**Boxing humanoid robot: product brief**

**Who and why**
- Event companies and robotics teams want a battery-powered humanoid that walks into a ring, holds a guard, punches and kicks, against a person with pads or another robot.
- 400 robots a year.

**What it does**
- Walks at 2 m/s.
- Throws jabs, hooks and knee strikes, and kicks at its own hip height.
- A bare fist reaches 5 m/s in a jab.
- Carries 2 kg at each fist with the arm held out level (gloves or pads). It needn't grip.
- Reaches at least 400 mm from shoulder to knuckles.
- Runs for two hours on a charge, at 210 W on average.

**Size and mass**
- Between 1.2 and 1.5 m tall when standing.
- No wider than 500 mm with its arms down.
- 35 kg with battery.

**Surroundings and safety**
- Indoors and dry, on hard floors and mats.
- Head and chest take a blow of 1 kN without lasting damage.
- No cable outside for a glove or foot to catch.
- No supply voltage above 60 V DC, also when the joints brake.
- A wireless stop cuts the power to all joints. A lost signal counts as a stop.
- It may sink down without power. It must then hang from a hoist with two hooks, and one person must be able to guide it by hand.

**Must fit**
- Our battery pack: 46.8 V (54.6 V full), 421 Wh, 182 x 120 x 80 mm, 2.5 kg, with its own latches and blade contacts. It is changed without tools.
- Our lidar: 65 x 65 x 60 mm, four M3 threads on 36 x 48 mm.
- Our depth camera: 90 x 25 x 25 mm, two M3 threads 45 mm apart, looking forward.

**Service**
- At most four kinds of complete joint drive to keep as spares.

**Design reasoning**

**What a boxer asks of its joints**

I allow 38.5 kg for the loads, since my weight estimate stands there and not at 35. That is 378 N. Standing on one leg is the hard static case, and a fast fist limits the gearing.

The legs need three axes at the hip, one at the knee and two at the ankle. Each arm needs three at the shoulder, one at the elbow and one along the forearm. With a turning waist for hooks, that makes 23. The head is fixed, because nothing in the brief asks it to turn.

**Fast gears, two drive sizes, light feet**

| Choice | Taken | Rejected, and why |
|---|---|---|
| Gearing | Two planetary stages, 14.3 to 22.5:1 | 100:1 strain wave gears: the arm motor's 5,650 rpm gives 5.9 rad/s, so a fist 0.45 m out does only 2.7 m/s from the shoulder, and 4.3 with the elbow's help |
| Drive sizes | 9 large (88 mm), 14 small (60 mm) | All large: 0.57 kg more each in motor, bearing and gears, 8 kg in all. All small: 35 N m even at 22.5:1, where the knee needs 57 |
| Ankle | Two small drives in the shin, with push rods | Drives on the axes: 38 N m in pitch takes a large one, right where a kick has to swing it |
| Thigh, upper arm | Cast half shell under a moulded cover | Closed tube: stiffer in twist, but both drives must enter sideways |
| Torso | Extruded battery bay on a truss | Casting: the long bay would need a core and machining inside |

The two hip pitch drives lie end to end in the pelvis. Each is 62 mm deep, and 24 mm between their boards takes the plugs. That puts their output faces 148 mm apart and, with 58.5 mm of bracket on each side, the legs' axes 265 mm apart.

**Torque, axis by axis**

Motor peaks are 6.6 and 1.7 N m. After the gears' losses, 6.6 x 14.3 leaves 88 N m.

| Axis | Needs, N m | Rated / peak |
|---|---|---|
| Hip pitch | about 20, straight leg held level (estimate) | 30 / 88 |
| Hip roll | 378 N x 0.1325 m = 50, on one leg | 45 / 139 |
| Hip yaw | 0.8 x 378 N x 0.07 m = 21, foot pivoting | 30 / 88 |
| Knee | 378 N x 0.15 m = 57, on one leg, bent 51° | 45 / 120 |
| Ankle pitch | 378 N x 0.10 m = 38, weight toward the toes (56 at their very tip, which it can't hold) | 18 / 50 |
| Ankle roll | 378 N x 0.045 m = 17, on the sole's edge | 13 / 36 |
| Waist | about 40, in a hook (estimate) | 30 / 88 |
| Shoulder | 2 kg x 9.81 x 0.43 m = 8.4, and about 5.5 for the arm: 14 | 9 / 25 |
| Elbow | about 6, forearm level with 2 kg | 9 / 25 |
| Forearm roll | 1, load 50 mm off the axis | 9 / 25 |

On two legs the knee needs 28 N m, which it can hold. One-legged poses and a loaded, level arm draw on the peak ratings, so they must be short.

**Getting the torque into a casting**

Screws alone could slip under blows. Five 4 mm pins carry a large drive's output: 139 N m / (5 x 0.0165 m) = 1.7 kN each, or 105 MPa on 4 x 4 mm of casting that yields at 185. Three 4 mm dowels take the reaction into the other link. A crossed roller bearing carries force and tilt in 10 mm of width.

**An ankle from two parallelograms**

Cranks and heel have the same 36 mm lever. Both rods together give pitch, and opposed they give roll. At 25 N m a rod square to its crank carries 25 / 0.036 = 694 N, and about a third more at the ends of the pitch range. The rods meet the heel 26 mm to each side, so roll gets 50 x 26/36 = 36 N m. The rod ends' necked balls tilt 23° where the ankle asks for 18°.

**Head and trunk under a blow**

The neck is an I-beam in one casting with the shelf that carries lidar and camera. The torso's truss spreads from the waist output to the bay's walls. I estimate 115 MPa in the neck (yield 185) at 1 kN on the head, and 89 MPa in the torso frame (yield 240) at 1 kN on the chest. Both want a test.

**What 400 a year allows**

| Pieces | Material | Process and what it asks |
|---|---|---|
| Shoulder brackets, forks, thighs, upper arms, shins, elbow links, feet, pelvis, shoulder yoke, head and forearm frames, handle rails | A356, T6 | Investment casting; 0.6 mm stock on most seats, then machining |
| Covers, drums, caps | PC-ABS; mask in PC that passes infrared | Injection moulding; thin even walls, draft, screws in wells |
| Drive housings, rear covers, hub caps | 6061-T6 | Turning |
| Output flanges, rotor shafts | 7075-T6 | Turning, then drilling or milling |
| Hip brackets, ankle cranks, crosses | 7075-T6 | Milling from bar |
| Ankle plates | 6061-T6 | Laser cutting, then boring |
| Torso frame | 6061-T6 | Own extrusion, sawn and machined |
| Cable sleeves; push rods | 6063-T6 tube; stainless 304 | Sawing; cutting and threading |
| Handle grip | 6061-T6 | Sawing and tapping |
| Soles; fists | Rubber | Die cutting; pressing in a mould |
| Light guide | Acrylic | Laser cutting |
| Boards | FR4 | Six layers in the drives |

Motors, gear sets, bearings, encoders, rod ends, computer, fan, speaker and brake resistor are bought.

**Cables through the joints**

Every drive is hollow, and each limb is a chain of supply and data from board to board. The straight stretch in the shaft takes the twist. In a leg, 158° over about 75 mm is some 2,100° a metre, where the wire bears 2,440. Fuses sit on a power board in the back and a hub board in the pelvis.

A resistor of 4.7 ohms takes braking energy above 57.2 V: 57.2² / 4.7 = 696 W, for tenths of a second. The power board's switch opens on the radio stop or a lost signal.

**Order of assembly and service**

1. Build and calibrate the drives on the bench.
2. Fit the waist and hip drives to the pelvis, then frame, power board, computer, shoulders and head.
3. Close the trunk, fit handle and eyes, and slide in the battery. The limbs' first cables already hang out through the hollow drives.
4. Join each yaw drive, limb casting and fork on the bench, where a straight driver reaches every screw.
5. Build legs and arms outward, threading each cable before its cover closes.

A knee or elbow drive comes out after its limb's cover and the next link. A yaw drive means taking the limb off.

**Check against the brief**

| Target | Verdict |
|---|---|
| 1.2 to 1.5 m tall | Met: 758 mm from sole to hip axis and 562 above, 1,320 mm |
| 500 mm wide | Met with bent elbows, if the buyer counts that as arms down: 404 mm over the elbow caps; arms hanging straight at that width would meet the hips |
| 35 kg | Missed: estimated 38.5 kg, and no single part gives back 3.5; will the buyer take it? |
| Reach 400 mm | Met: 53 + 131 + 90 + 179 = 453 mm |
| 2 kg at each fist | Met for short holds only: 14 N m against 9 rated, (14 / 9)² = 2.4 times the heat; how long a hold does the buyer need? |
| Fist at 5 m/s | To be tested; the shoulder's 37 rad/s allows it unloaded |
| Walking at 2 m/s, on floors and mats | To be tested |
| Punches, knee strikes, kick at hip height | Met in travel: the waist turns 155° each way, the hip pitches 154° and the knee bends 140°; balance on one leg to be tested |
| Two hours | 421 Wh / 210 W = 2.0 h, no reserve; average draw to be tested |
| 1 kN blow | Not shown: the covers, their screws and the waist must be worked out, then all of it tested |
| Under 60 V | Not assured until tested: the resistor cuts in at 57.2 V, but takes no more than about 700 W, where a knee braking with 120 N m at 20 rad/s returns up to 2,400. So the drives' braking fades from there to nothing at 59 V. At 20 rad/s that can leave a knee only 700 / 20 = 35 N m, and the controller starts braking sooner, or a kick would carry the knee past its range |
| Wireless stop | Provided; to be tested |
| No cable outside | Met: all run in hollow shafts, inside castings or under covers |
| Two hooks, guiding by hand | Met with two M6 eyes and a rear handle, if the hooks hang from a spreader: the eyes are 124 mm apart, under ear pads 168 mm wide. Each bears 378 / 2 = 189 N, or 9 MPa in its thread |
| Battery, lidar, camera | Met: the bay is 121 x 81 mm for the pack's 120 x 80, and the holes lie at 36 x 48 and 45 mm; the left arm must be lifted aside to change the pack, and the opaque head back and ear pads block the lidar's view to the rear and partly to the sides |
| Four kinds of drive | Met: three |
| 400 a year | Processes suit it; not costed |

**Weak spots**

- The hip bracket is stressed the most: an estimated 178 MPa, and that counts on the drive to stiffen its ring. If it breaks, the robot falls on its partner. A casting yields at 185, which is too close, so the bracket is milled from 7075-T6, which yields above 350 MPa but costs more. Its fatigue life under steps and kicks must still be worked out, and it is tested first.
- No joint has a brake, so a stop lets the robot collapse. Each driver board shorts its motor's windings when power goes, so that the joints give way slowly; to be tested. Stopped off balance, as in a kick, the robot still topples, and a warning in its manual doesn't cure that. It stays open: will the buyer keep a hoist line on it when it boxes with a person?
- Leads in the hollow shafts are wear parts. Without power, joints such as waist and hip yaw can also turn past their range and tear them, so these need end stops.
- The heel opening leaves the rod ends exposed, where fingers can be pinched. A rubber gaiter must close it, with room for the rods' travel; whether it clears the rod ends with the toes 50° up must still be checked.
- A hanging arm can meet the chest or the hip, and a calf its thigh. The controller must bar all three.
- A blow on the head loads the torso frame and the waist's bearing and flange with some 1 kN x 0.4 m = 400 N m, less what the trunk's inertia takes. I have not worked that out, nor a fall onto a hard floor. Both must be worked out, and may ask for a larger waist bearing. The large housing has no room for one, so the waist would get a drive of its own, the fourth kind and the last that the brief allows.

**A heel that can pinch, a waist not worked out**

The model that follows has neither the heel's gaiter nor end stops nor a larger waist bearing. The gaiter, the stops, the missing sums and the tests of hip bracket, windings and braking hold up its release; weight, width, level holds and the hoist line wait for the buyer.

design.py (build123d, millimetres) builds the pieces and their assembly, and ends with product, the parts list, where each made piece names the folder of its shop programs. Its other words: bodies: what moves as one, the first standing still; joins: how the copies of a body hold; joints: a tree, each at 0 in the pose drawn; loops: pins that close a linkage; couples: gears, screws, belts and cables; order: each copy with the way it comes from, and how far; show: about six seconds of the product at work; yearly: how many are made in a year; spec: the ratings, loads, sizes and flows of such a product; drives: what moves each axis; tools: tool points with their payload; balances: it walks, flies, swims or balances; harnesses: wires and cables with their ends, holds and runs, cut to length. Part 1 of 4:

FILE: design.py
"""Boxing humanoid: 23 hollow planetary drives in cast aluminium links under moulded covers.

Each link is drawn in its own frame: x forward, y to the robot's left, z up. Limbs are drawn for the left side.
"""

import math
from bisect import bisect
from collections import defaultdict, namedtuple
from contextlib import contextmanager
from dataclasses import dataclass
from functools import cache
from itertools import accumulate

from build123d import *


# ---------------------------------------------------------------- skeleton
HIP_Y = 132.5  # middle of the pelvis to the hip roll axis
HIP_FACE = 74  # output face of the hip pitch drive
HIP_TILT = 10  # of the roll and yaw axes
KNEE_BACK, KNEE_DOWN = 58, 233  # from the hip yaw output
KNEE_FACE, KNEE_R, KNEE_OUT = 32, 54, 45  # output face, round boss and its outer face
SHIN = 360
CROSS = 17.6  # ankle pitch axis to roll axis
SOLE = 44  # ankle roll axis to the floor
WAIST_Z = 118  # waist output over the hip pitch axis
SHOULDER = (-10, 100, 301)
SHOULDER_TILT = 16
ELBOW_AHEAD, ELBOW_DOWN = 16, 131  # from the shoulder yaw output
ELBOW_FACE, ELBOW_R, ELBOW_OUT = 28, 35, 41
WRIST_ALONG, WRIST_DOWN = 90, 10  # forearm roll output from the elbow, inside the forearm's shell

RANGES = {"waist": (-155, 155), "hip pitch": (-154, 154), "hip roll": (-30, 170), "hip yaw": (-158, 158),
          "knee": (-5, 140),
          "ankle pitch": (-50, 30), "ankle roll": (-15, 15), "shoulder pitch": (-177, 153),
          "shoulder roll": (-35, 135),
          "shoulder yaw": (-150, 150), "elbow": (-60, 120), "forearm roll": (-150, 150)}
HEADING = 170
GUARD = {"waist": 12,
         "left hip pitch": -37, "left hip roll": 3, "left hip yaw": 1, "left knee": 51,
         "right hip pitch": -25, "right hip roll": 13, "right hip yaw": 0,
         "left shoulder pitch": -26, "left shoulder roll": 18, "left shoulder yaw": 6, "left elbow": -28, "left forearm roll": 0,
         "right shoulder pitch": -44, "right shoulder roll": 15, "right shoulder yaw": -8, "right elbow": -46, "right forearm roll": 0}
SIDES = {"left": 1, "right": -1}


@dataclass(frozen=True)
class Drive:
    """A drive module. Its output face is z = 0, and depths count backward from there."""
    name: str
    od: float
    plate: float  # thickness of the links' plates on its output and its mount
    boss: float  # pilot of the mount
    mount: tuple  # thread, circle, count, screw length
    dowel: tuple  # diameter and length of the pins that lead the ring gear's reaction into the link
    dowel_angles: tuple  # on the mount's circle; uneven, so that a module goes in one way only
    flange: float
    pilot: float
    output: tuple  # thread, circle, count, screw length
    pin: tuple  # diameter and circle of the five that carry the torque
    roller: tuple  # sealed crossed roller bearing: bore, outside, width, rollers' circle, roller
    lip: float  # depth of the shoulders in front of it
    press: float  # interference of its outer ring, which lasts to 70 C
    ring: tuple  # gear set: outside, pitch circle of the ring, length, flange
    shim: tuple  # DIN 988 ring, through which the ring gear clamps the roller bearing
    stator: tuple  # outside, bore, stack, end winding, bare rim
    rotor_bore: float
    ball: tuple  # rotor bearing: bore, outside, width
    sleeve: float
    wall: float
    nose_screw: float
    rear: tuple  # thread, circle, screw length
    socket: tuple  # x of the two supply sockets' mouths, and their y to each side
    port: tuple  # likewise of the two data sockets
    tie: float  # x of the cable tie on the board
    bridge: tuple  # the transistors' patch: from and to in x, and y to each side

    seat = property(lambda d: RUN + d.plate)
    web = property(lambda d: d.plate + WEB)
    roller_end = property(lambda d: d.lip + d.roller[2])
    ring_start = property(lambda d: d.roller_end + SHIM)
    nose_end = property(lambda d: d.ring_start + 1)
    housing_start = property(lambda d: d.nose_end + d.ring[3])
    gear_end = property(lambda d: d.ring_start + d.ring[2])
    stack_start = property(lambda d: d.gear_end + d.wall + COIL_GAP + d.stator[3])
    stack_end = property(lambda d: d.stack_start + d.stator[2])
    housing_end = property(lambda d: d.stack_end + d.stator[3] + COIL_GAP + d.wall)
    board = property(lambda d: d.housing_end + RIM)
    board_top = property(lambda d: d.board + PCB)
    stub = property(lambda d: d.ball[0] - 1)  # the rotor shaft's end in the sun
    flats = property(lambda d: d.stub - 1)  # across the two that drive it
    lead_circle = property(lambda d: (d.stator[0] + d.stator[1]) / 2)


RUN = 1  # gap between two links
WEB = 3  # a flat plate that carries a whole limb is this much thicker than a ribbed one
SHIM, COIL_GAP, RIM, PCB = 1, 0.5, 3, 1.6
FIT = 0.03  # clearance of a pilot or a bonded ring
TIGHT, K5 = 0.02, 0.01  # interference of a roller bearing's inner ring or a sun, and of a ball bearing on its journal
NIP = 0.03  # squeeze on both rings of a roller bearing; shim and carrier are ground to suit its measured width
BOND = 0.05  # glue line in a bore
LARGE = Drive("Large", od=88, plate=5, boss=70, mount=(4, 80, 6, 25), dowel=(4, 16), dowel_angles=(-55, 55, 180), flange=48, pilot=15, output=(5, 29, 6, 16), pin=(4, 33),
              roller=(40, 65, 10, 52, 3.8), lip=2.5, press=0.04, ring=(72, 63, 13, 2), shim=(56, 72), stator=(75, 54, 20, 3, 2), rotor_bore=44, ball=(15, 24, 5),
              sleeve=10, wall=2, nose_screw=12, rear=(3, 81.5, 10), socket=(4, 21), port=(15.5, 11), tie=21,
              bridge=(-28, -21, 18))
SMALL = Drive("Small", od=60, plate=4, boss=45, mount=(3, 53, 4, 20), dowel=(3, 12), dowel_angles=(-80, 80), flange=31, pilot=11, output=(3, 19, 6, 12), pin=(2.5, 21),
              roller=(25, 41, 8, 32.7, 3), lip=2, press=0.03, ring=(46, 40, 11, 1.5), shim=(36, 45), stator=(50, 35, 20, 2.5, 1.6), rotor_bore=27, ball=(12, 21, 5),
              sleeve=8, wall=1.5, nose_screw=10, rear=(2.5, 55, 10), socket=(4.5, 17), port=(15, 8.3), tie=19,
              bridge=(-18.2, -14.2, 12))
NOSE_THREAD, NOSE_HEAD = 3, 3.2  # three screws keep a loose module together
DOWEL_PRESS = 0.02  # the dowels' seats in the bearing housing take a reamer this much under size
DOWEL_SLOT = 1  # a slot that a dowel passes is this much longer than wide
DOWEL_PLAY = 0.06  # of the ring dowel next to the ankle pin, which is a close fit itself
DOWEL_TIP = 0.5  # they pass the ring gear's flange by this, into pockets of the motor housing
PHASES = (160, 180, 200)  # angles of the stator's leads
# The rotor's angle is read from the drive's only sensor magnet, the output's by an inductive encoder, which no magnet disturbs
AIR_GAP = 0.3
PAD = 2.5  # the thermal pad as bought; over the transistors it is squeezed to 2
TARGET, READER = 8, 12  # the output encoder's turning and fixed ring are this much wider than the sleeve
SEAL = (1, 2.5, 0.15)  # the gap seal between rotor shaft and sleeve: its wall when fitted, its depth in the shaft, its interference on the sleeve
SEAL_GAP = 0.2  # the rotor shaft runs this clear of it all round
PEG_D = 3
PEGS = {"Micro-Fit 2x7": (4.65, (-6.85, 6.85)), "Mega-Fit 2x2": (8.65, (0,))}  # of these sockets: behind the mouth, and across
TIE_HOLE, TIE_SPAN = 2.6, 6.6

# A gimbal is the roll drive's drum in its fork. From the roll axis: the pitch output lies "up" above, and the bracket's "web" lies "out" inward, on a "boss" so high.
# The web ends at "low", its "gusset" at that angle round the drum, and the ridge over the cable lies at "hood". The drum runs from "face" to "rear", its cover from "seam". The fork cradles it
# up to "lip" below the axis on the outer side, and falls away inward by "ramp": its distance from the axis and its slope. The yaw output lies "side" outward and "yaw" below.
Gimbal = namedtuple("Gimbal", "drive out web boss up low gusset hood face seam rear lip ramp side yaw corner clock thread")
HIP_BOSS = 4  # the pelvis covers pass between hip plate and bracket
HIP = Gimbal(LARGE, out=HIP_Y - HIP_FACE - HIP_BOSS, web=10, boss=HIP_BOSS, up=30, low=-22, gusset=235, hood=31, face=45, seam=21.5, rear=-40, lip=40, ramp=(29, 30), side=0, yaw=68,
             corner=8, clock=108, thread=3)
ARM = Gimbal(SMALL, out=42, web=8, boss=8, up=14, low=-9, gusset=197, hood=21, face=33, seam=17.5, rear=-35, lip=25, ramp=(11, 51), side=6, yaw=53, corner=6.5, clock=113, thread=2.5)

# ---------------------------------------------------------------- skins
# Rows: place along the link, from and to across it, height on either side of the parting, fullness (2 is an ellipse).
Skin = namedtuple("Skin", "at rows start end", defaults=(None, None))
LIMB = Plane((0, 0, 0), (0, 0, -1), (0, -1, 0))  # down, forward, inward
FORK = Plane((0, 0, 0), (0, 0, -1), (1, 0, 0))  # down, outward, forward
TRUNK = Plane((0, 0, 0), (0, 0, 1), (1, 0, 0))  # up, to the right, forward
SOLE_T, FOOT_T = 6, 5
HEAD_X = -14

HIP_FORK = Skin(FORK, ((-45, -45, 45, 59, 54, 5), (10, -45, 45, 59, 56, 5), (36, -45, 47, 59, 58, 4), (52, -48, 50, 58, 59, 3), (HIP.yaw, -51, 52, 57, 60, 2.4)), start=(45, 5))
THIGH = Skin(LIMB, ((RUN, -60, 57, 51, 52, 2.4), (26, -64, 59, 53, 56, 2.3), (61, -66, 52, 53, 55, 2.3), (91, -64, 41, 50, 52, 2.4), (131, -62, 28, 39, 47, 2.6),
                    (161, -63, 18, 30, 43, 2.8), (196, -72, 8, 28, 40, 3), (261, -82, -12, 26, 34, 3)), end=(34, 2))
CALF = Skin(LIMB, ((-42, -36, 60, 46, 44, 4), (12, -34, 61, 46, 45, (4, 3)), (55, -27, 52, 47, 46, (4, 3)), (85, -39.5, 50, 48, 48.5, (4.8, 3.2)),
                   (120, -59.5, 51, 49.5, 51, (4.4, 3.3)), (155, -64, 50, 50, 53, (3.6, 3.4)), (198, -57, 46.5, 48, 51, (3.8, 3.6)), (250, -50, 32, 46, 47.5, (5.2, 3.2)),
                   (290, -48, 25, 44, 45, (6.8, 2.6)), (316, -46.5, 24, 42.5, 43, (7.2, 2.5)), (345, -32, 23, 33, 33, (4, 2.6)), (380, -22, 22, 29, 29, 3)), start=(42, 4), end=(22, 4))
SHOE = Skin(Plane.XY.offset(SOLE_T + 0.3 - SOLE), ((-83, -40, 40, 46, 0, 3), (-30, -40, 40, 46, 0, 3), (10, -41, 41, 46, 0, 3),
                                                    (55, -43, 43, 45, 0, 2.8), (95, -44, 44, 38, 0, 2.8), (146, -44, 44, 37, 0, 2.8)), start=(40, 3), end=(44, 2.8))
ARM_FORK = Skin(FORK, ((-31, -31, 31, 46, 43, 5), (6, -31, 34, 46, 44, 5), (26, -29, 38, 45.5, 43.5, 3.9), (40, -28.5, 40, 43.5, 42.5, 3.2), (ARM.yaw, -29, 41.5, 40, 40, 2.7)), start=(31, 5))
UPPER_ARM = Skin(LIMB, ((RUN, -39.5, 39.5, 35, 35.5, 2.7), (22, -39, 37, 36, 38, 2.6), (52, -38, 35, 36, 38, 2.6), (68, -38, 32, 35, 38, 2.7), (85, -38, 28, 31, 38, 2.8),
                        (101, -36.5, 27, 26, 38, 3), (160, -31, 26, 25, 36.5, 3)), end=(34, 3))
ELBOW_LINK = Skin(Plane.XZ, ((-24, -24, 24, 41, 0, 4), (15, -27, 20, 41, 0, 4), (36, -28.5, 10, 40, 0, 3.6), (44, -28, 8.5, 37, 0, 3.2), (51, -27.5, 7.5, 29, 0, 2.8)), start=(24, 4))
FOREARM = ((-38, 21), (-24, 27.5), (0, 35.2), (28, 36.6), (60, 35.2), (86, 31), (113, 25))  # a spindle: place along it from the roll output, and radius
PELVIS = Skin(TRUNK, ((-68, -60, 60, 85, 60.5, 2.6), (42, -72.5, 72.5, 87.5, 61.8, 3.15), (65, -74, 74, 88, 62, 3.2), (82, -73, 73, 85, 62, 2.9),
                      (95, -68.5, 68.5, 80.5, 61.5, 2.6), (108, -64.5, 64.5, 78.5, 61, 2.4)), start=(80, 2))
WAIST = Skin(TRUNK, ((105, -65, 65, 79, 61, 2.4), (120, -65, 65, 80, 61, 2.4), (142, -73, 73, 85, 63, 2.9), (168, -93, 93, 90, 70, 4.2),
                     (179.8, -96, 96, 93, 72, 4.2)))
CHEST = Skin(TRUNK.offset(SHOULDER[0]), ((180, -97, 97, 105, 64, 4.2), (210, -99, 99, 111, 77, 3.7), (255, -100, 100, 114, 83, 3.4), (298, -97, 97, 108, 80, 2.9),
                                         (326, -88, 88, 92, 70, 2.7), (344, -72, 72, 73, 59, 2.4), (357, -46, 46, 54, 50, 2)))
COLLAR = Skin(CHEST.at, ((290, -58, 58, 103, 60, 1.7), (322, -58, 58, 100, 62, 1.8), (342, -56, 56, 87, 62, 2), (357, -52, 52, 72, 59, 2.1), (380, -47, 47, 52, 54, 2.1)))
HEAD = Skin(TRUNK.offset(HEAD_X), ((354, -40, 40, 83, 36, 2.2), (385, -55, 55, 95, 47, 2.3), (420, -63, 63, 100, 53, 2.5), (470, -68, 68, 103, 56, 2.6),
                                   (500, -67, 67, 99, 53, 2.7), (562, -66, 66, 96, 51, 2.7)), end=(52, 2.2))
EAR_PAD = Skin(Plane((0, 58, 0), (0, 0, 1), (0, 1, 0)), ((403, -22, 27, 12, 0, 2.3), (445, -42, 26, 21, 0, 2.4), (470, -50, 25, 26, 0, 2.5), (521, -50, 24, 26, 0, 2.5)),
               start=(22, 2.2), end=(38, 2.5))  # up, forward, outward

WALL, THIN, LEG_WALL, FORK_WALL, THIGH_WALL = 2, 1.5, 2.5, 3, 4  # covers, drum covers, shins and arm castings, hip forks, thighs
DRAFT, PIN_DRAFT = 1.5, 0.6
STOCK = 0.6  # on cast faces that are machined
SEAM = 0.3  # a raw rim stands back from the parting, which leaves room for the scar of a gate
FAR = 300

# Thread: pitch, clearance hole, cap head, hexagon socket
THREADS = {2.5: (0.45, 2.9, 4.5, 2), 3: (0.5, 3.4, 5.5, 2.5), 4: (0.7, 4.5, 7, 3), 5: (0.8, 5.5, 8.5, 4), 6: (1, 6.6, 10, 5)}
BUTTON_HEADS = {2.5: (4.7, 1.4, 1.5), 3: (5.7, 1.65, 2), 4: (7.6, 2.2, 2.5), 5: (9.5, 2.75, 3), 6: (10.5, 3.3, 4)}  # across, high, socket
SUNK_HEAD = 2.24  # ISO 10642, in diameters
TAPPING_HEADS = {2.2: (4.2, 1.83), 2.9: (5.5, 2.4), 3.5: (6.6, 2.9)}
X, Y, Z = Vector(1, 0, 0), Vector(0, 1, 0), Vector(0, 0, 1)

# ---------------------------------------------------------------- limbs
LEAD = 1.4  # stator lead
HUB_CAP_SEAT, HUB_CAP_GRIP = 1.5, 0.08  # depth and interference
CHEEK_HIGH = {LARGE: 14.5, SMALL: 13.5}  # from an output face to its hub cap
THIGH_SCREWS = ((86, -50), (86, 29), (153, -48), (153, 6))  # along and across the skin; they go in from the inner side
CALF_SCREWS = ((66, 37), (72, -17), (252, 2), (300, 12))
UPPER_ARM_SCREWS = ((76, -27), (76, 19), (123, -24))  # likewise
GATE_NOTCH = (12, 0.7)  # a rim stands back from the scar of its cover's gate, so long and so deep
CABLE_WAY, YAW_CUP = 8, 14  # a cheek is solid but for this channel; a limb cups its yaw drive so high
FORK_SCREWS = {HIP: ((-27, -57), (27, -57)), ARM: ((-12.5, -41.5), (24.5, -41.5))}  # y and z, beside the trough
WELL_FLOOR = 2.5  # under the heads of a limb's cover screws
CALF_DOWELS, CALF_FLOOR, RING_DOWEL = CALF_SCREWS[1::2], 8.5, (6, 6)  # sleeves round two of them line up the ankle's eyes
CALF_WEBS = (((40, -66), (75, -66)), ((-20, -72), (-45, -72)), ((-10, -300), (45, -300)))  # from the screws' posts to the rim
SHIN_CHEEK = (30, 12, -76, -96)  # it is solid round the knee hub: heights where it rises out of the wall, is full, and runs out again
SHIN_WAY = ((-40, -18), (-40, -32), (-28, -74))  # y and z of the middle of the cable's round channel in it
THIGH_RIBS = (((-70, -86), (50, -86)), ((-50, -86), (6, -153)), ((29, -86), (-24, -153)), ((-70, -153), (30, -153)), ((-48, -153), (4, -207)))  # they brace its open shell against twist
UPPER_ARM_RIBS = (((-45, -76), (40, -76)), ((-27, -76), (4, -112)), ((-45, -123), (-10, -123)))  # likewise
RIB, KNEE_CUP = 3.5, 12  # the cup round the knee drive rises this far into the cover
CLIP, CLIP_BORES = (7.5, 4), {"Cable clip": 4.5, "Trunk clip": 6}  # a cable clip's eye: from its screw and over its seat, and across
SADDLE, SADDLE_TURN = (3.1, 4.2, 6), 30  # a bonded clip: its eye's height, bore and length, and where it stands on a motor housing
CLIP_SEATS = {"thigh": Plane((-24, 0.5, -153), X, Y).location, "shin": Plane((-7.5, -31, -70), X, Y).location, "calf": Plane((32, 9, -113), X, Y).location}
KNEE_CAP = (32, 16, 34, 41)  # radius, radius of its point, how far that lies, its turn from the thigh
ELBOW_CAP = 26
ARM_VENT = ((3, 0, -85), 26, 4)  # over the elbow cap: place, length and width
TENDON = {21: ((-68, -210), (-66, -247), (-51, -322)), 55: ((-49, -155), (-12, -224), (3, -322))}  # two arcs, by their y; behind the slope between them both flanks are hollowed
TENDON_DEEP = 3
ANKLE_BONE = ((0, 18, -SHIN), 19, (-3, 30.5, -292), 12.5)  # a drop that swells out of both flanks: centre and radius of its ends
ANKLE_OUT = ANKLE_BONE[0][1] + ANKLE_BONE[1] + 1
HEEL_OPENING = 53  # the rod ends show up to this height over the ankle
CALF_PORT = ((-44, 0, -152), 6)  # a breather in the inner calf

# The ankle is two parallelograms: cranks and heel have the same lever
LEVER, LEVER_RISE = 36, 12
ROD_Y, HEEL_Y = 30.5, 26  # the rods draw together toward the heel
ANKLE_FACE = 20
ANKLE_DRIVES = {"upper": (-6.5, 1, -128), "lower": (7, -1, -198)}  # x, the side that the output faces, z
ANKLE_EARS, ANKLE_SCREW = ((23, 29), (19, -32), (-4, -37)), (5, 16)  # of the plate, in the drive's frame; thread and length
SHIN_FRONT = ((49, -128), (47.5, -182))  # x and z where the walls that brace the drives' posts meet the shin's front
ROD_D, ROD_END, ROD_IN = 6, 30, 9
BALL, BALL_NECK, BALL_FACE, RACE = 13.5, 8, 6, 6.75  # a necked ball, which tilts 23 degrees in its race; the ankle asks 18
BALL_SEAT = BALL_FACE + SHIM  # it is clamped on a steel washer
ROD_PIN = (6, 16, 5, 9.5, 10, 4.5)  # ISO 7379: shoulder and its length, thread and its length, head and its height
ROD_PIN_SEAT = ROD_PIN[1] - BALL_FACE - BALL_SEAT + 0.3  # the shoulder's bore in crank or heel
PIN_D, PIN_LONG, PIN_SEAT, BUSH_D = 8, 40, 18, 10  # ISO 7379
ANKLE_PIN = (PIN_D, PIN_LONG, 6, 11, 13, 5.5)
FORK_GAP, FORK_OUT, CROSS_R, CROSS_EDGE = 15, 30, 8.5, 1
HEEL_PIN = polar(LEVER, 180 - LEVER_RISE)
SOLE_OUTLINE, SOLE_HOLE = ((-43, 0), 41, (102, 0), 45), 7.2
TONGUE = ((-4, 60), (-14, 30), (-14, -30), (-4, -60), (54, -60), (66, -34), (108, -25), (121, -10), (121, 10), (108, 25), (66, 34), (54, 60))
SHOE_SCREWS = {"toe": ((104, 35), (104, -35)), "instep": ((48, 33), (48, -33)), "heel": ((-68, 17), (-68, -17))}

# ---------------------------------------------------------------- trunk
YOKE_Y, YOKE_X = 56, 30  # the pelvis yoke's seats for the hip plates
HIP_PLATE_SCREWS = [(x, z) for x in (-11, 11) for z in (58, 74)]
HIP_DOWEL, HIP_PLATE_DOWELS = (5, 16), ((-21, 63), (21, 63))  # they take the pitch drive's torque
HUB_BOARD = (48, 72, 110, 28)  # x, z, width, height
HUB_SOCKETS = [(kind, x, -HUB_BOARD[3] / 2) for kind, x in (("Mega-Fit 2x2", 0), ("JST GH 6", -41.2), ("XT30", 36.3), ("JST GH 2", -31.6),  # supply and data of trunk and waist
                                                            ("XT30", 13.8), ("JST GH 2", 24.5), ("XT30", -13.8), ("JST GH 2", -24.5))]  # and of the left and the right leg
HUB_POSTS = [(y, z) for y in (-51, 51) for z in (-4, 9)]
HIP_HOUSING = (57, 4.5, 26)  # the covers swell round each hip plate: radius, edge, and radius of the hole for the output
PELVIS_SCREW = (51, 53)  # y, z
BATTERY = (-52, 68, -83, 99, 171, 251)  # 182 x 120 x 80
BAY_PLAY, BAY_WALL, BAY_FLOOR, FRAME_HALF, ROOF = 0.5, 6, 5, 50, 259
BAY_FRONT, BAY_BACK = BATTERY[1] + BAY_PLAY + BAY_WALL, BATTERY[0] - BAY_PLAY - BAY_WALL  # outer faces of its walls
STRIPS = (168, 210, 254)  # heights of the rows of threads in them
FRAME_FOOT, STRUT, DIAGONAL, TRUSS_R = (29, 9), 4, 3, 3  # the truss under the bay: half width and thickness of its foot, its members and their corners
TRUSS_TOP = 7  # the diagonals meet the bay's floor so far from the middle
FRAME_WINDOW, WINDOW_DEPTH = 42, 29  # it opens roof, floor and diagonals over the waist's screws
TRUNK_WAY = (150, 16)  # height and size of the trunk's way out
FIN = (3, 32)  # the rear wall goes on above the roof, and carries the brake resistor in the fan's draught: thickness and height
RESISTOR, RESISTOR_HOLES, RESISTOR_LUGS = (49, 29.5, 14.5), (39.7, 21.4), 70  # the usual 50 W case: length, width, height; its holes; length over the lugs
CLIP_SEATS["torso"] = Plane((BAY_BACK, -CLIP[0], STRIPS[0]), Y, -X).location
LATCH_Y, LATCH_Z, BARB = 37, 232, 2.2
SOCKET_X, SOCKET_TAB = -38, 4
STOP_PIN = (6, 10)  # one in each wall of the bay; the pack's grooves end on them before its contacts bottom
YOKE_DECK, YOKE_HALF = 340, 30
YOKE_SCREWS = [(SHOULDER[0] + x, y) for x in (-21, 21) for y in (-25, 25)]
POWER_BOARD = (246, 76, 84)  # z, width, height
POWER_INLET, POWER_EDGE = -10, POWER_BOARD[2] / 2  # the battery's socket lies along its right edge
POWER_SOCKETS = (("Mega-Fit 2x2", 0, 8 - POWER_EDGE), ("JST GH 6", -13.5, -POWER_EDGE),  # supply and data of the trunk, whose tall plug clears the back shell
                 ("XT30", -29, POWER_EDGE), ("JST GH 2", -17.5, POWER_EDGE), ("XT30", 29, POWER_EDGE), ("JST GH 2", 17.5, POWER_EDGE),  # of the left and the right arm
                 ("Micro-Fit 2x7", 0, POWER_EDGE))  # and of the computer
POWER_POSTS = [(y, z) for y in (-33, 33) for z in STRIPS[1:]]
STANDOFF = 5
COMPUTER = (24, 84, 22)  # from and to in x, height
COMPUTER_SCREWS = [(x, y) for x in (31, 58) for y in (-44, 44)]
FAN_X, FAN, FAN_T, FAN_HOLES = 58, 40, 10, 32
SHELL_Y, WAIST_SCREW_Y = 45, 35  # screws of chest, back and waist covers
CHEST_VENT = (53, 329, 24, 7, 20)  # one under each collar bone: y, z, length, width and slope
COLLAR_TOP = {1: ((-15, 375), (100, 343)), -1: ((-5, 373.8), (-100, 371))}  # x and z: it stands up behind the neck, and runs down to a point on the breast
SOCKET_R = 44.5  # the yoke's dark disc round each shoulder drive
ARCH = (54, 5, 11, 5, 3)  # the shells' arch round that disc: radius, how far it is raised, its rounding, its lean over the shoulder, and how far it stands out
RAIL_Y, RAIL_T, RAIL_Z, RAIL_FOOT, RAIL_SCREW_X = 62, 16, 356, 14, -26
EYE_X, EYE_SHANK = -5, 26
GRIP = (-109, 366, 18)  # x, z, diameter
NECK, NECK_HIGH = (48, 42), 72  # half its depth and width
NECK_SCREWS, NECK_SCREW = [(x, y) for x in (-22, 3) for y in (-18, 18)], (5, 20)  # places, thread and length
SPINE_X, SPINE_HALF, SHELF = -44, 23, 467
EAR = (470, 487, 30)  # the opening under each ear pad: centres of its round ends, and their radius
EAR_PEGS, EAR_PEG = (466, 494), (4, 7, 0.26)  # heights of the tapered pegs that hold a pad; their hole, length and interference at the root
EAR_SEAT = 62
HEAD_SCREWS = ((18, 445), (-18, 445))  # y, z
FACE_SCREWS = {"visor": ((30, 538), (-30, 538)), "mask": ((43.5, 436), (-43.5, 436))}
FACE_SCREW_X = 38
CROWN_SEAM, CREASE = 526, (3, 0.6)  # height of the groove that runs round the back of the head, over the ear pads; its width and depth
JAW = ((70, 356), (-70, 428))  # the head's lower edge
LIDAR_X, CAMERA_POST, CAMERA_X, CAMERA_Z, GUIDE_X = 11, 22, 35, 514, 46  # the camera stands close behind its window


# ---------------------------------------------------------------- modelling helpers
def facing(point, normal, x_dir=None):
    """A place whose z points along the normal."""
    normal = Vector(normal)
    return Plane(point, x_dir or (Y if abs(normal.X) > 0.9 else X), normal).location


def polar(r, angle):
    return r * math.cos(math.radians(angle)), r * math.sin(math.radians(angle))


def circle_of(diameter, count, z=0, start=None):
    """Places on a bolt circle, symmetric about x."""
    return [Pos(*polar(diameter / 2, (180 / count if start is None else start) + k * 360 / count), z) for k in range(count)]


FLIP = Rot(180, 0, 0)


def rod(at, d, z0, z1, draft=0):
    """A round bar along the z of a place; with draft it widens from z0."""
    start = Plane(at * Pos(0, 0, z0))
    if draft:
        return Solid.make_cone(d / 2, d / 2 + (z1 - z0) * math.tan(math.radians(draft)), z1 - z0, start)
    return Solid.make_cylinder(d / 2, z1 - z0, start)


def block(x0, x1, y0, y1, z0, z1):
    return Solid.make_box(abs(x1 - x0), abs(y1 - y0), abs(z1 - z0), Plane((min(x0, x1), min(y0, y1), min(z0, z1))))


def prism(axis, corners, start, end):
    """An outline in the other two coordinates, drawn along "x", "y" or "z"."""
    k = "xyz".index(axis)
    outline = Wire.make_polygon([(*c[:k], start, *c[k:]) for c in corners])
    return Solid.extrude(Face(outline), (X, Y, Z)[k] * (end - start))


def rib(a, b, y0, y1, rise=0, thick=RIB):
    """A wall between two points of x and z; at the first its top may rise beyond y1."""
    across = Vector(b[1] - a[1], 0, a[0] - b[0]).normalized() * thick
    outline = Wire.make_polygon([Vector(x, y, z) - across / 2 for (x, z), y in ((a, y0), (b, y0), (b, y1), (a, y1 + rise))])
    return Solid.extrude(Face(outline), across)


def slab(at, outline, z0, z1, draft=0):
    """A flat outline drawn along the z of a place; with draft it narrows from z0."""
    with BuildPart() as piece:
        with BuildSketch(Plane(at * Pos(0, 0, z0))):
            add(outline)
        extrude(amount=z1 - z0, taper=draft)
    return piece.part


def pear(a, ra, b, rb):
    """Two circles and their common tangents."""
    way = math.degrees(math.atan2(b[1] - a[1], b[0] - a[0]))
    spread = math.degrees(math.acos((ra - rb) / math.dist(a, b)))
    on = lambda centre, r, angle: Vector(centre) + Vector(polar(r, way + angle))
    with BuildSketch() as outline:
        with BuildLine():
            ThreePointArc(on(a, ra, spread), on(a, ra, 180), on(a, ra, -spread))
            Line(on(a, ra, -spread), on(b, rb, -spread))
            ThreePointArc(on(b, rb, -spread), on(b, rb, 0), on(b, rb, spread))
            Line(on(b, rb, spread), on(a, ra, spread))
        make_face()
    return outline.sketch


def drop(a, ra, b, rb):
    """Two balls, faired into one body."""
    long = math.dist(a, b)
    spread = math.degrees(math.acos((ra - rb) / long))
    on = lambda x, r, angle: Vector(x, 0) + Vector(polar(r, angle))
    with BuildPart() as body:
        with BuildSketch():
            with BuildLine():
                spots = [(0, ra, 180), (0, ra, 135), (0, ra, spread), (long, rb, spread), (long, rb, 45), (long, rb, 0)]
                Spline([on(*spot) for spot in spots], tangents=[polar(1, angle - 90) for *_, angle in spots], tangent_scalars=[1] * len(spots))
                Line((long + rb, 0), (-ra, 0))
            make_face()
        revolve(axis=Axis.X)
    along = Vector(b) - Vector(a)
    return Plane(a, along, along.cross(Y * -a[1])) * body.part


def oblong(length, width, radius):
    with BuildSketch() as outline:
        RectangleRounded(length, width, radius)
    return outline.sketch


def broken(corners):
    """A profile of (r, z) corners; a third number chamfers that corner."""
    out = []
    for before, here, after in zip(corners[-1:] + corners, corners, corners[1:] + corners[:1]):
        toward = lambda p: tuple(round(h + (q - h) * here[2] / math.dist(p[:2], here[:2]), 3) for h, q in zip(here[:2], p[:2]))
        out += [toward(before), toward(after)] if len(here) > 2 else [here]
    return out


def arch(row, side, rake):
    """Half a section of a skin; rake gives the skin's ends their draft."""
    x, y0, y1, high, n0, n1, floor, slope = row
    y, half, high = (y0 + y1) / 2, (y1 - y0) / 2, high - floor
    lean, fine = min(slope * high, 0.6 * half), []
    for k in range(401):
        c, power = math.cos(k * math.pi / 400), 2 / (n1 if k < 200 else n0)
        rise = math.sin(k * math.pi / 400) ** power if 0 < k < 400 else 0
        fine.append((x + rake * (floor + high * rise), y + (half - lean * rise) * math.copysign(abs(c) ** power, c), side * (floor + high * rise)))
    run = [0, *accumulate(map(math.dist, fine, fine[1:]))]
    spots = [(bisect(run, s := run[-1] * k / 12) - 1, s) for k in range(1, 12)]
    between = [[a + (b - a) * (s - run[i]) / (run[i + 1] - run[i]) for a, b in zip(fine[i], fine[i + 1])] for i, s in spots]
    ways = [Vector(way * rake * high, -lean, way * side * high).normalized() * (run[-1] / 12) for way in (1, -1)]
    return Edge.make_spline([Vector(*p) for p in (fine[0], *between, fine[-1])], ways, parameters=list(range(13)), scale=False)


def rounded(row, depth, fullness):
    """Rows that close an end over that depth."""
    x, y0, y1, high, *n = row
    y, out = (y0 + y1) / 2, []
    for f in (0.12, 0.2, 0.3, 0.4, 0.5, 0.6, 0.7, 0.8, 0.87, 0.93, 0.97, 0.99, 1):
        rise = min((1 - (1 - f * f) ** (fullness / 2)) ** (1 / fullness), 1 - 1.3 * (1 - f) ** 4)
        out.append((x + depth * (1 - math.sqrt(1 - f * f)), y + (y0 - y) * f, y + (y1 - y) * f, high * rise, *n))
    return out


def even(rows):
    """Rows at even steps, on curves through the given ones that never overshoot them."""
    steps = [math.hypot(b[0] - a[0], max(abs(v - u) for u, v in zip(a[1:4], b[1:4]))) for a, b in zip(rows, rows[1:])]
    rates = [[(v - u) / h for u, v in zip(a, b)] for a, b, h in zip(rows, rows[1:], steps)]
    slopes = [rates[0], *([2 * p * q / (p + q) if p * q > 0 else 0 for p, q in zip(a, b)] for a, b in zip(rates, rates[1:])), rates[-1]]
    out, count = [], min(max(round(sum(steps) / 12), 14), 32)
    for i in range(count):
        s, k = i * sum(steps) / (count - 1), 0
        while k < len(steps) - 1 and s > steps[k]:
            s, k = s - steps[k], k + 1
        t, h = s / steps[k], steps[k]
        out.append([(1 + 2 * t) * (1 - t) ** 2 * a + t * (1 - t) ** 2 * h * p + t * t * (3 - 2 * t) * b + t * t * (t - 1) * h * q
                    for a, b, p, q in zip(rows[k], rows[k + 1], slopes[k], slopes[k + 1])])
    return out


def rate(rows, k, i):
    before, after = rows[max(k - 1, 0)], rows[min(k + 1, len(rows) - 1)]
    return (after[i] - before[i]) / (after[0] - before[0])


def stations(skin, side, wall):
    """The rows of one side, a wall further in, with their ends closed."""
    rows = [(*r[:3], r[3 if side > 0 else 4], *(r[5] if isinstance(r[5], tuple) else (r[5], r[5]))) for r in skin.rows]
    rows = [(r[0], *(r[i] + wall * math.hypot(1, rate(rows, k, i)) * (1 if i == 1 else -1) for i in (1, 2, 3)), *r[4:]) for k, r in enumerate(rows)]
    for way, how in ((1, skin.start), (-1, skin.end)):
        first, *rest = rows[::way]
        first = (first[0] + way * (wall if how else -0.5 * bool(wall)), *first[1:])
        rows = ((rounded(first, way * (how[0] - wall), how[1]) if how else [first]) + rest)[::way]
    return rows


@cache
def half(skin, side, wall=0):
    """The solid under a skin on one side of its parting; with a wall, the room inside, which runs past parting and open ends."""
    rows = even(stations(skin, side, wall))
    slopes = [math.tan(math.radians(DRAFT)) * min(math.hypot(1, max(abs(rate(rows, k, 1)), abs(rate(rows, k, 2)))), 4) for k in range(len(rows))]
    rakes = [math.tan(math.radians(PIN_DRAFT)) * (1 - 2 * k / (len(rows) - 1)) for k in range(len(rows))]
    curves = [arch((*r, -bool(wall), slope), side, rake) for r, slope, rake in zip(rows, slopes, rakes)]
    return Solid.make_loft([skin.at * Wire([curve, Edge.make_line(curve.end_point(), curve.start_point())]) for curve in curves])


@cache
def whole(skin, wall=0):
    """The solid under both sides of a skin."""
    rows = even([(*a, b[3]) for a, b in zip(stations(skin, 1, wall), stations(skin, -1, wall))])
    return Solid.make_loft([skin.at * Wire([arch((*r[:3], high, *r[4:6], 0, math.tan(math.radians(DRAFT))), side, 0) for side, high in ((1, r[3]), (-1, r[6]))]) for r in rows])


def parting(skin, side):
    return skin.at.location * (Pos() if side > 0 else FLIP)


# ---------------------------------------------------------------- machined features
# A cut enters at the origin of its place and goes down its z. "more" is a window's width and corner, or a groove's inner diameter.
Cut = namedtuple("Cut", "kind at d depth more", defaults=(None,))
# A casting or moulding is its outside less the room that the core forms; the cavity leaves along the z of "at".
Form = namedtuple("Form", "outside room at cuts", defaults=((),))


def tap_drill(d):
    return round(d - THREADS[d][0], 2)


def cut_profile(cut):
    """Half the section of a round cut, as (r, z)."""
    r, deep = cut.d / 2, -cut.depth
    if cut.kind == "tap":
        core, end = tap_drill(cut.d) / 2, deep - 2 * THREADS[cut.d][0]
        return [(0, 0.2), (r, 0.2), (r, deep), (core, deep), (core, end), (0, end - 0.6 * core)]
    if cut.kind == "sink":
        head, hole = SUNK_HEAD * r, THREADS[cut.d][1] / 2
        return [(0, 0.2), (head + 0.2, 0.2), (hole, hole - head), (hole, deep - 0.2), (0, deep - 0.2)]
    if cut.kind in ("bore", "ream", "seat"):
        deep -= 0.2 * (cut.kind != "seat")
        return [(0, 0.2), (r + 0.5, 0.2), (r, -0.3), (r, deep), (0, deep)]
    top, bottom = {"face": (cut.depth + 0.4, 0), "back": (deep, deep - STOCK - 2), **dict.fromkeys(("pocket", "groove", "plunge"), (0.2, deep))}.get(cut.kind, (0.2, deep - 0.2))
    inner = cut.more / 2 if cut.kind == "groove" else 0
    return [(inner, top), (r, top), (r, bottom), (inner, bottom)]


def machined(blank, cuts):
    with BuildPart() as piece:
        add(blank)
        tools = []
        for cut in cuts:
            if cut.kind in ("window", "gap"):
                tools.append(slab(cut.at, oblong(cut.d, *cut.more), -cut.depth - 0.2 * (cut.kind == "window"), 0.2))
            else:
                section = Wire.make_polygon([(r, 0, z) for r, z in cut_profile(cut)])
                tools.append(cut.at * Solid.revolve(Face(section), 360, Axis.Z))
        if tools:
            add(tools, mode=Mode.SUBTRACT)
    return piece.part


def turned(profile, cuts=()):
    with BuildPart() as piece:
        with BuildSketch(Plane.XZ):
            Polygon(*broken(profile), align=None)
        revolve(axis=Axis.Z)
    return machined(piece.part, cuts)


@cache
def cast(form, *sizes):
    outside, room, _, cuts = form(*sizes)
    with BuildPart() as blank:
        add(outside)
        if room:
            add(room, mode=Mode.SUBTRACT)
    return machined(blank.part, cuts)


def other_hand(piece):
    with BuildPart() as mirrored:
        add(piece)
        mirror(about=Plane.XZ, mode=Mode.REPLACE)
    return mirrored.part


def mount_holes(d):
    return circle_of(d.mount[1], d.mount[2], -RUN)


def dowel_holes(d, z):
    return [Pos(*polar(d.mount[1] / 2, angle), z) for angle in d.dowel_angles]


def output_holes(d, thick=None):
    return circle_of(d.output[1], d.output[2], thick or d.plate)


def output_pins(d):
    """Between the screws; the cable leaves over the sixth place."""
    return circle_of(d.pin[1], d.output[2], start=180)[1:]


def mount_ring(d, at, rim=2.5):
    """The disc of a link that a drive's housing is screwed to, as cast."""
    return rod(at, d.od + 2 * rim, -d.seat - STOCK, -RUN)


def cup_bore(d, at, depth):
    """The room round a drive's housing, as cast."""
    return rod(at, d.od + 2 * STOCK, -depth, -d.seat - STOCK)


def dowel_cuts(d, at, stock=STOCK):
    """A link slips over its drive's dowels."""
    return [Cut("ream", at * hole, d.dowel[0] + FIT, d.plate + stock) for hole in dowel_holes(d, -RUN)]


def mount_cuts(d, at):
    top = at * Pos(0, 0, -RUN)
    return [Cut("bore", top, d.boss, d.plate + STOCK), Cut("back", top, d.od + 0.6, d.plate),
            *(Cut("sink", at * hole, d.mount[0], d.plate + STOCK) for hole in mount_holes(d)), *dowel_cuts(d, at)]


def hub_cuts(d, at, sunk=True, stock=STOCK, thick=None):
    """A link's seat on a drive's output: face, pilot bore, five pin holes and six screws."""
    under, thick = at * FLIP, thick or d.plate
    screws = [Cut("sink", at * hole, d.output[0], thick) if sunk else Cut("drill", at * hole * Pos(0, 0, -thick) * FLIP, THREADS[d.output[0]][1], thick)
              for hole in output_holes(d, thick)]
    pins = [Cut("ream", under * pin, d.pin[0], thick) for pin in output_pins(d)]
    return [Cut("face", under, d.flange + 1, stock)] * bool(stock) + [Cut("bore", under, d.pilot, thick), *pins, *screws]


def hub_pad(d, at):
    return rod(at, d.flange - 1, -STOCK, 2)


def hub_recess(d):
    return d.output[1] + 3 * d.output[0] + 2


def cheek(d, at, high, wide=CABLE_WAY):
    """A cheek's hub: its boss, the recess for screws and cable, the cable's way out toward -x, and the cuts."""
    across = hub_recess(d)
    gap = at * block(-across / 2 - 8, 2.5 - across / 2, -wide / 2, wide / 2, -5, high - 2.7)
    return rod(at, across + 7, 0, high), rod(at, across, d.plate, 40), gap, [*hub_cuts(d, at), Cut("seat", at * Pos(0, 0, high), across + 2, HUB_CAP_SEAT)]


def post_d(thread):
    return THREADS[thread][2] + 2.9


def wells(places, thread, floor=2):
    """Screw wells of a cover: the posts that stand in its room, and the holes that the cavity forms in them."""
    posts = [rod(at, post_d(thread), 0, 130, PIN_DRAFT) for at in places]
    holes = [rod(at, THREADS[thread][2] + 0.5, floor, 130, PIN_DRAFT) for at in places] + [rod(at, THREADS[thread][1], -1, floor + 1) for at in places]
    return posts, holes


def clip_boss(link):
    return rod(CLIP_SEATS[link], 7.4, -80, 0), Cut("tap", CLIP_SEATS[link], 3, 7)


def screw_post(at, d=3.5):
    """A cored post of a moulding, for a tapping screw."""
    core = 0.4 * d
    return at * turned([(core, 0), (core + 1.8, 0), (core + 2.7, 90), (core - 0.9, 90)])


def lifted(places, floor=2):
    return [at * Pos(0, 0, floor) for at in places]


def on_parting(skin, side, spots):
    return [skin.at.location * Pos(*spot) * (Pos() if side > 0 else FLIP) for spot in spots]


def bosses(skin, side, spots, thread, sunk=-2):
    """Solid bosses of a casting, tapped from its parting for the screws of its cover; sunk ones let the rim close first."""
    places = on_parting(skin, side, spots)
    return [rod(at, 2 * thread + 1.4, sunk, 80) for at in places], [Cut("tap", at * FLIP, thread, 3 * thread + 1) for at in places]


# ---------------------------------------------------------------- the drive modules
def nose_holes(d, z):
    return circle_of(d.mount[1], 3, z, start=0)


def rear_holes(d, z):
    """Two hold cover and board; the two across take a drum cover."""
    return [at * FLIP for at in circle_of(d.rear[1], 4, z, start=0)]


def housing_profile(d):
    front, wall, end = -d.housing_start, -d.gear_end, -d.housing_end
    bore, seat = (d.stator[0] + BOND) / 2, (d.ball[1] + FIT) / 2
    return [(d.ring[0] / 2, front, 0.3), (d.od / 2, front, 0.3), (d.od / 2, end, 0.3), (bore, end, 0.3), (bore, -d.stack_start),
            (seat, -d.stack_start, 0.3), (seat, wall - 1), (seat - 1.5, wall - 1), (seat - 1.5, wall), (d.ring[0] / 2, wall)]


def housing_cuts(d):
    return [Cut("groove", Pos(0, 0, -d.stack_start) * FLIP, d.stator[0] - 2, d.stator[3] + COIL_GAP, d.ball[1] + 4),  # room for the end windings
            *(Cut("tap", at, d.rear[0], 7) for at in rear_holes(d, -d.housing_end)),
            *(Cut("tap", at, NOSE_THREAD, 7) for at in nose_holes(d, -d.housing_start)),
            *(Cut("plunge", at, d.dowel[0] + 0.5, DOWEL_TIP + 1) for at in dowel_holes(d, -d.housing_start)),
            *(Cut("tap", at, d.mount[0], RUN + d.mount[3] + 1.5 - d.housing_start) for at in circle_of(*d.mount[1:3], -d.housing_start))]  # the link's screws clamp the ring gear too


def make_motor_housing(d):
    return turned(housing_profile(d), housing_cuts(d))


def bearing_housing_profile(d):
    lip, seat = d.roller[1] / 2 - 2.5, (d.roller[1] - d.press) / 2
    return [(lip, -RUN / 2), ((d.boss - FIT) / 2, -RUN / 2, 0.5), ((d.boss - FIT) / 2, -d.seat), (d.od / 2, -d.seat), (d.od / 2, -d.nose_end, 0.3),
            (d.ring[0] / 2, -d.nose_end, 0.3), (d.ring[0] / 2, 0.2 - d.roller_end), (seat, 0.2 - d.roller_end, 0.3), (seat, -d.lip, 0.3), (lip, -d.lip)]


def bearing_housing_cuts(d):
    thick = d.nose_end - d.seat
    return [*(Cut("drill", at * Pos(0, 0, -d.plate), THREADS[d.mount[0]][1], thick) for at in mount_holes(d)),
            *(Cut("ream", at, d.dowel[0] - DOWEL_PRESS, thick) for at in dowel_holes(d, -d.seat)),
            *(cut for at in nose_holes(d, -d.seat) for cut in (Cut("pocket", at, 6, NOSE_HEAD), Cut("drill", at * Pos(0, 0, -NOSE_HEAD), THREADS[NOSE_THREAD][1], thick - NOSE_HEAD)))]


def make_bearing_housing(d):
    return turned(bearing_housing_profile(d), bearing_housing_cuts(d))


def output_flange_profile(d):
    bore, pilot, hub = (d.sleeve + BOND) / 2, (d.pilot - FIT) / 2, (d.roller[0] + TIGHT) / 2
    return [(bore + 0.8, 1.5), (pilot, 1.5, 0.3), (pilot, 0), (d.flange / 2, 0, 0.3), (d.flange / 2, -d.lip), (hub, -d.lip), (hub, -d.plate, 0.4), (bore, -d.plate, 0.3), (bore, -1)]


def output_flange_cuts(d):
    return [*(Cut("ream", at, d.pin[0], d.plate) for at in output_pins(d)), *(Cut("drill", at * Pos(0, 0, -d.plate), THREADS[d.output[0]][1], d.plate) for at in output_holes(d))]


def make_output_flange(d):
    return turned(output_flange_profile(d), output_flange_cuts(d))


def rotor_shaft_profile(d):
    front, rear, end, seal = -d.gear_end - 1 - d.ball[2], -d.housing_end + 1 + d.ball[2], AIR_GAP - d.board, d.sleeve / 2 + SEAL[0] + SEAL_GAP
    journal, hub, stub, bore, tip = (d.ball[0] + K5) / 2, (d.rotor_bore - FIT) / 2, (d.stub + TIGHT) / 2, d.sleeve / 2 + 0.3, 4.5 - d.gear_end
    return [(bore, tip), (stub, tip, 0.3), (stub, -d.gear_end + 0.5), (journal, -d.gear_end + 0.5, 0.2), (journal, front), (journal + 1.2, front), (journal + 1.2, front - 3),
            (hub, front - 3, 0.5), (hub, rear + 3, 0.5), (journal + 1.2, rear + 3), (journal + 1.2, rear), (journal, rear), (journal, end, 0.3),
            (seal, end, 0.2), (seal, end + SEAL[1]), (bore, end + SEAL[1])]


def rotor_shaft_cuts(d):
    return [Cut("gap", Pos(0, s * (d.flats / 2 + 5), 4.5 - d.gear_end), 16, 4, (10, 3.5)) for s in (-1, 1)]


def make_rotor_shaft(d):
    return turned(rotor_shaft_profile(d), rotor_shaft_cuts(d))


def rear_cover_profile(d):
    """Its bearing is bonded 0.2 short of the floor, so that the screws don't load the balls."""
    end, seat, spigot = -d.housing_end, (d.ball[1] + FIT) / 2, d.stator[0] / 2
    return [(seat, end + 1 + d.ball[2], 0.3), (seat + 2, end + 1 + d.ball[2], 0.3), (seat + 2, end + d.wall), (spigot, end + d.wall, 0.3), (spigot, end), (d.od / 2, end),
            (d.od / 2, -d.board, 0.3), (spigot - 1.2, -d.board), (spigot - 1.2, end), (seat - 1.5, end), (seat - 1.5, end + 0.8), (seat, end + 0.8)]


def rear_cover_cuts(d):
    return [*(Cut("drill", at, THREADS[d.rear[0]][1], RIM) for at in rear_holes(d, -d.board)),
            *(Cut("drill", Pos(*polar(d.lead_circle / 2, a), -d.housing_end) * FLIP, THREADS[d.rear[0]][1], d.wall) for a in PHASES)]


def make_rear_cover(d):
    return turned(rear_cover_profile(d), rear_cover_cuts(d))


SLEEVE_WALL = 0.5


def sleeve_ends(d):
    return AIR_GAP - d.board_top, -2


def make_cable_sleeve(d):
    with BuildPart() as sleeve:
        with BuildSketch(Plane.XY.offset(sleeve_ends(d)[0])):
            Circle(d.sleeve / 2)
            Circle(d.sleeve / 2 - SLEEVE_WALL, mode=Mode.SUBTRACT)
        extrude(amount=sleeve_ends(d)[1] - sleeve_ends(d)[0])
    return sleeve.part


def driver_board_hole(d):
    return d.sleeve + TARGET + 1


def pegs(kind, mouth, turn):
    back, across = PEGS.get(kind, (0, ()))
    return [Pos(*mouth) * Rot(0, 0, turn) * Pos(-back, y) for y in across]


def make_driver_board(d):
    with BuildPart() as board:
        with BuildSketch():
            Circle(d.od / 2)
            Circle(driver_board_hole(d) / 2, mode=Mode.SUBTRACT)
            with PolarLocations(d.rear[1] / 2, 4):
                Circle(d.rear[0] / 2 + 0.1, mode=Mode.SUBTRACT)
            with Locations([polar(d.lead_circle / 2, a) for a in PHASES]):
                Circle(LEAD / 2 + 0.1, mode=Mode.SUBTRACT)
            with Locations([(d.tie, s * TIE_SPAN / 2) for s in (1, -1)]):
                Circle(TIE_HOLE / 2, mode=Mode.SUBTRACT)
        extrude(amount=PCB)
    return board.part


def hub_cap_profile(d):
    r = hub_recess(d) / 2 + 1
    return [(0, 1), (0.5 * r, 1), (0.62 * r, 2), (r - 2, 2), (r + 1.5, 0.6), (r + 1.5, 0), (r + HUB_CAP_GRIP / 2, 0), (r + HUB_CAP_GRIP / 2, 0.1 - HUB_CAP_SEAT, 0.3), (r - 1.5, 0.1 - HUB_CAP_SEAT), (r - 1.5, 0), (0, 0)]


def make_hub_cap(d):
    return turned(hub_cap_profile(d))


def band(inner, outer, z0, z1):
    return [(inner / 2, z0), (outer / 2, z0), (outer / 2, z1), (inner / 2, z1)]

def make_stator(d):
    outside, bore, stack, coil, rim = d.stator
    with BuildPart() as stator:
        with BuildSketch(Plane.XY.offset(-d.stack_end)):
            Circle(outside / 2)
            Circle(bore / 2, mode=Mode.SUBTRACT)
        extrude(amount=stack)
        chamfer(stator.edges().filter_by(GeomType.CIRCLE).group_by(SortBy.RADIUS)[-1], 0.3)
        with BuildSketch(Plane.XY.offset(-d.stack_end - coil)):  # 18 coils
            with PolarLocations(d.lead_circle / 2, 18):
                Rectangle((outside - bore) / 2 - 2 * rim - 0.4, bore / 6.2)
        extrude(amount=stack + 2 * coil)
        with BuildSketch(Plane.XY.offset(-d.stack_end)):
            with Locations([polar(d.lead_circle / 2, a) for a in PHASES]):
                Circle(LEAD / 2)
        extrude(amount=d.stack_end - d.board_top - 0.5)
    return stator.part


def make_rotor(d):
    with BuildPart() as rotor:
        with BuildSketch(Plane.XY.offset(-d.stack_end)):
            RegularPolygon(d.stator[1] / 2 - 0.5, 20)  # 20 flat magnets
            Circle(d.rotor_bore / 2, mode=Mode.SUBTRACT)
        extrude(amount=d.stator[2])
    return rotor.part


def make_ring_gear(d):
    with BuildPart() as ring:
        add(turned(band(d.ring[1], d.ring[0] - FIT, 0.2 - d.gear_end, NIP - d.ring_start)))
        with BuildSketch(Plane.XY.offset(-d.housing_start)):
            Circle(d.od / 2 - 0.1)
            Circle(d.ring[1] / 2, mode=Mode.SUBTRACT)
            with Locations(nose_holes(d, 0) + circle_of(*d.mount[1:3])):
                Circle(THREADS[d.mount[0]][1] / 2, mode=Mode.SUBTRACT)
            with Locations([Rot(0, 0, angle) * Pos(d.mount[1] / 2, 0) for angle in d.dowel_angles]):  # radial slots: the spigot centres it, the dowels only take torque
                SlotCenterToCenter(DOWEL_SLOT, d.dowel[0] + FIT, mode=Mode.SUBTRACT)
        extrude(amount=d.ring[3])
    return ring.part


STAGES = {14.3: (3.18, 4.5), 22.5: (4.5, 5), 16: (3.56, 4.5)}


def sun_d(d, ratio):
    return max(round(d.ring[1] / (STAGES[ratio][0] - 1)), d.stub + 4)


def make_sun_gear(d, ratio):
    with BuildPart() as sun:
        with BuildSketch(Plane.XY.offset(0.5 - d.gear_end)):
            Circle(sun_d(d, ratio) / 2)
            Circle(d.stub / 2, mode=Mode.SUBTRACT)
            with GridLocations(0, d.flats + 1, 1, 2):
                Rectangle(d.stub / 2, 1)
        extrude(amount=4)
    return sun.part


def make_carrier(d, ratio):
    # Both planet stages, toothless and as one piece with the output hub and its hardened pins
    second, first, pitch, hub = -d.roller_end - 1.5, 4.8 - d.gear_end, d.ring[1], (d.roller[0] + TIGHT) / 2
    with BuildPart() as carrier:
        add(turned([((d.sleeve + BOND) / 2, -d.plate), (hub, -d.plate, 0.3), (hub, NIP - d.roller_end), (d.flange / 2, NIP - d.roller_end),
                    (d.flange / 2, second), ((d.sleeve + BOND) / 2, second)]))
        for sun, top, bottom in ((round(pitch / (STAGES[ratio][1] - 1)), second, first + 1), (sun_d(d, ratio), first, 0.5 - d.gear_end)):
            with BuildSketch(Plane.XY.offset(top)):
                with PolarLocations((pitch + sun) / 4, 3, 60 * (top == first)):
                    Circle((pitch - sun) / 4 - 0.2)
            extrude(amount=bottom - top)
        add(turned([(d.sleeve / 2 + 0.3, second), (pitch / (STAGES[ratio][1] - 1) / 2 - 0.3, second), (pitch / (STAGES[ratio][1] - 1) / 2 - 0.3, first + 1),
                    (0.42 * pitch, first + 1), (0.42 * pitch, first), (d.sleeve / 2 + 0.3, first)]))
        with BuildSketch(Plane.XY.offset(-d.plate)):
            with Locations(circle_of(*d.output[1:3])):
                Circle(d.output[0] / 2)
        extrude(amount=second + d.plate + 0.5, mode=Mode.SUBTRACT)
        add([rod(at, d.pin[0] - FIT, -d.plate, 0.8 * d.plate) for at in output_pins(d)])
    return carrier.part


def make_roller_outer(d):
    # The rollers are one with the inner ring and both lip seals with the outer
    p, h, c, front, back = d.roller[3] / 2 + 0.25, d.roller[4] * 0.707, -d.lip - d.roller[2] / 2, -d.lip, -d.roller_end
    seal = lambda z: [(p, z + 0.3), (p - 0.47, z + 0.3), (p - 0.47, z - 0.3), (p, z - 0.3)]
    return turned([(p, back), (d.roller[1] / 2, back, 0.4), (d.roller[1] / 2, front, 0.4), (p, front), *seal(front - 0.6), (p, c + h), (p + h, c), (p, c - h), *seal(back + 0.6)])


def make_roller_inner(d):
    p, h, c = d.roller[3] / 2 - 0.25, d.roller[4] * 0.707, -d.lip - d.roller[2] / 2
    return turned([(d.roller[0] / 2, -d.roller_end, 0.4), (p, -d.roller_end), (p, c - h), (p + h + 0.25, c), (p, c + h), (p, -d.lip), (d.roller[0] / 2, -d.lip, 0.4)])


def make_ball_inner(d):
    return turned([(d.ball[0] / 2, 0, 0.3), (d.ball[0] / 2 + 1.45, 0), (d.ball[0] / 2 + 1.45, d.ball[2]), (d.ball[0] / 2, d.ball[2], 0.3)])


def make_ball_outer(d):
    r, inner, wide = d.ball[1] / 2, d.ball[0] / 2 + 1.5, d.ball[2]
    return turned([(inner, 0.3), (r - 1.5, 0.3), (r - 1.5, 0), (r, 0, 0.3), (r, wide, 0.3), (r - 1.5, wide), (r - 1.5, wide - 0.3), (inner, wide - 0.3)])


def make_shim_ring(d):
    return turned(band(d.shim[0], d.shim[1] - 0.2, -d.ring_start, -d.roller_end))


def make_cable_bush(d):
    """It lines a link's pilot bore, and keeps the cable off the edges of link, flange and sleeve."""
    return turned(band(d.sleeve - 2 * SLEEVE_WALL, d.pilot - BOND, 1.5, d.plate + 0.5))


def make_cable_guard(d):
    """It stands still in the output encoder's bore, and keeps the cable off the sleeve's turning edge."""
    return turned(band(d.sleeve - 2 * SLEEVE_WALL, d.sleeve + 2 - BOND, -d.board_top - 2, -d.board_top))


def make_shaft_seal(d):
    """It grips the sleeve, ahead of the output encoder's ring, and the rotor shaft runs round it without touching: the stepped gap holds the grease back."""
    end, inside, outside = AIR_GAP - d.board, (d.sleeve - SEAL[2]) / 2, d.sleeve / 2 + SEAL[0]
    return turned([(inside, end - 2 * AIR_GAP), (outside, end - 2 * AIR_GAP), (outside, end + SEAL[1] - AIR_GAP), (inside, end + SEAL[1] - AIR_GAP, 0.3)])


def make_thermal_pad(d):
    """It is squeezed between the bridge's transistors and the rear cover, which takes their heat."""
    x0, x1, y = d.bridge
    with BuildPart() as sheet:
        with BuildSketch(Plane((0, 0, -d.housing_end))):
            with Locations(((x0 + x1) / 2, 0)):
                Rectangle(x1 - x0, 2 * y)
        extrude(amount=-PAD)
    return sheet.part


def make_rotor_magnet(d):
    return turned(band(d.ball[0] + BOND, d.ball[1], AIR_GAP - d.board, -d.housing_end - AIR_GAP))


def make_encoder_target(d):
    return turned(band(d.sleeve + BOND, d.sleeve + TARGET, sleeve_ends(d)[0], -d.board - AIR_GAP))


def make_encoder_reader(d):
    return turned(band(d.sleeve + 2, d.sleeve + READER, -d.board_top - PCB, -d.board_top))


# ---------------------------------------------------------------- standard parts
@cache
def make_screw(kind, d, length):
    with BuildPart() as screw:
        shank = [(0, -length), (d / 2, -length, 0.12 * d)]
        if kind == "Cap":
            head, high, key = THREADS[d][2], d, THREADS[d][3]
            add(turned([*shank, (d / 2, 0), (head / 2, 0), (head / 2, high, 0.1 * d), (0, high)]))
        elif kind == "Sunk":
            high, key = 0, BUTTON_HEADS[d][2]
            add(turned([*shank, (d / 2, (1 - SUNK_HEAD) * d / 2), (SUNK_HEAD * d / 2, 0), (0, 0)]))
        else:
            head, high, key = BUTTON_HEADS[d] if kind == "Button" else (*TAPPING_HEADS[d], 0.7 * d)
            shank = shank if kind == "Button" else [(0, -length), (0.1 * d, -length), (d / 2, 0.8 * d - length)]
            add(turned([*shank, (d / 2, 0), (head / 2, 0), (head / 2, 0.25 * high), (0.62 * key, high), (0, high)]))
        with BuildSketch(Plane.XY.offset(high)):
            RegularPolygon(key / 2, 6, major_radius=False)
        extrude(amount=-0.42 * d, mode=Mode.SUBTRACT)
    return screw.part


def make_standoff():
    with BuildPart() as standoff:
        with BuildSketch():
            RegularPolygon(2.75, 6, major_radius=False)
            Circle(1.7, mode=Mode.SUBTRACT)
        extrude(amount=STANDOFF)
    return standoff.part


def make_cable_clip(across):
    x, z = CLIP
    with BuildPart() as clip:
        with BuildSketch(Plane.XZ):
            Polygon((-4, 0), (x, 0), (x, 2), (-4, 2), align=None)
            with Locations((x, z)):
                Circle(z)
                Circle(across / 2, mode=Mode.SUBTRACT)
        extrude(amount=4, both=True)
        Cylinder(THREADS[3][1] / 2, 6, mode=Mode.SUBTRACT)
    return clip.part


def saddle_seat(d):
    return Rot(0, 0, SADDLE_TURN) * facing((d.od / 2, 0, 5 - d.housing_end), X, Y)


def make_cable_saddle():
    high, across, long = SADDLE
    with BuildPart() as saddle:
        with BuildSketch(Plane.XZ):
            Rectangle(8, 0.8, align=(Align.CENTER, Align.MIN))
            with Locations((0, high)):
                Circle(high - 0.2)
                Circle(across / 2, mode=Mode.SUBTRACT)
        extrude(amount=long / 2, both=True)
    return saddle.part


def make_lock_nut():
    with BuildPart() as nut:
        with BuildSketch():
            RegularPolygon(5, 6, major_radius=False)
            Circle(ROD_D / 2, mode=Mode.SUBTRACT)
        extrude(amount=3)
    return nut.part
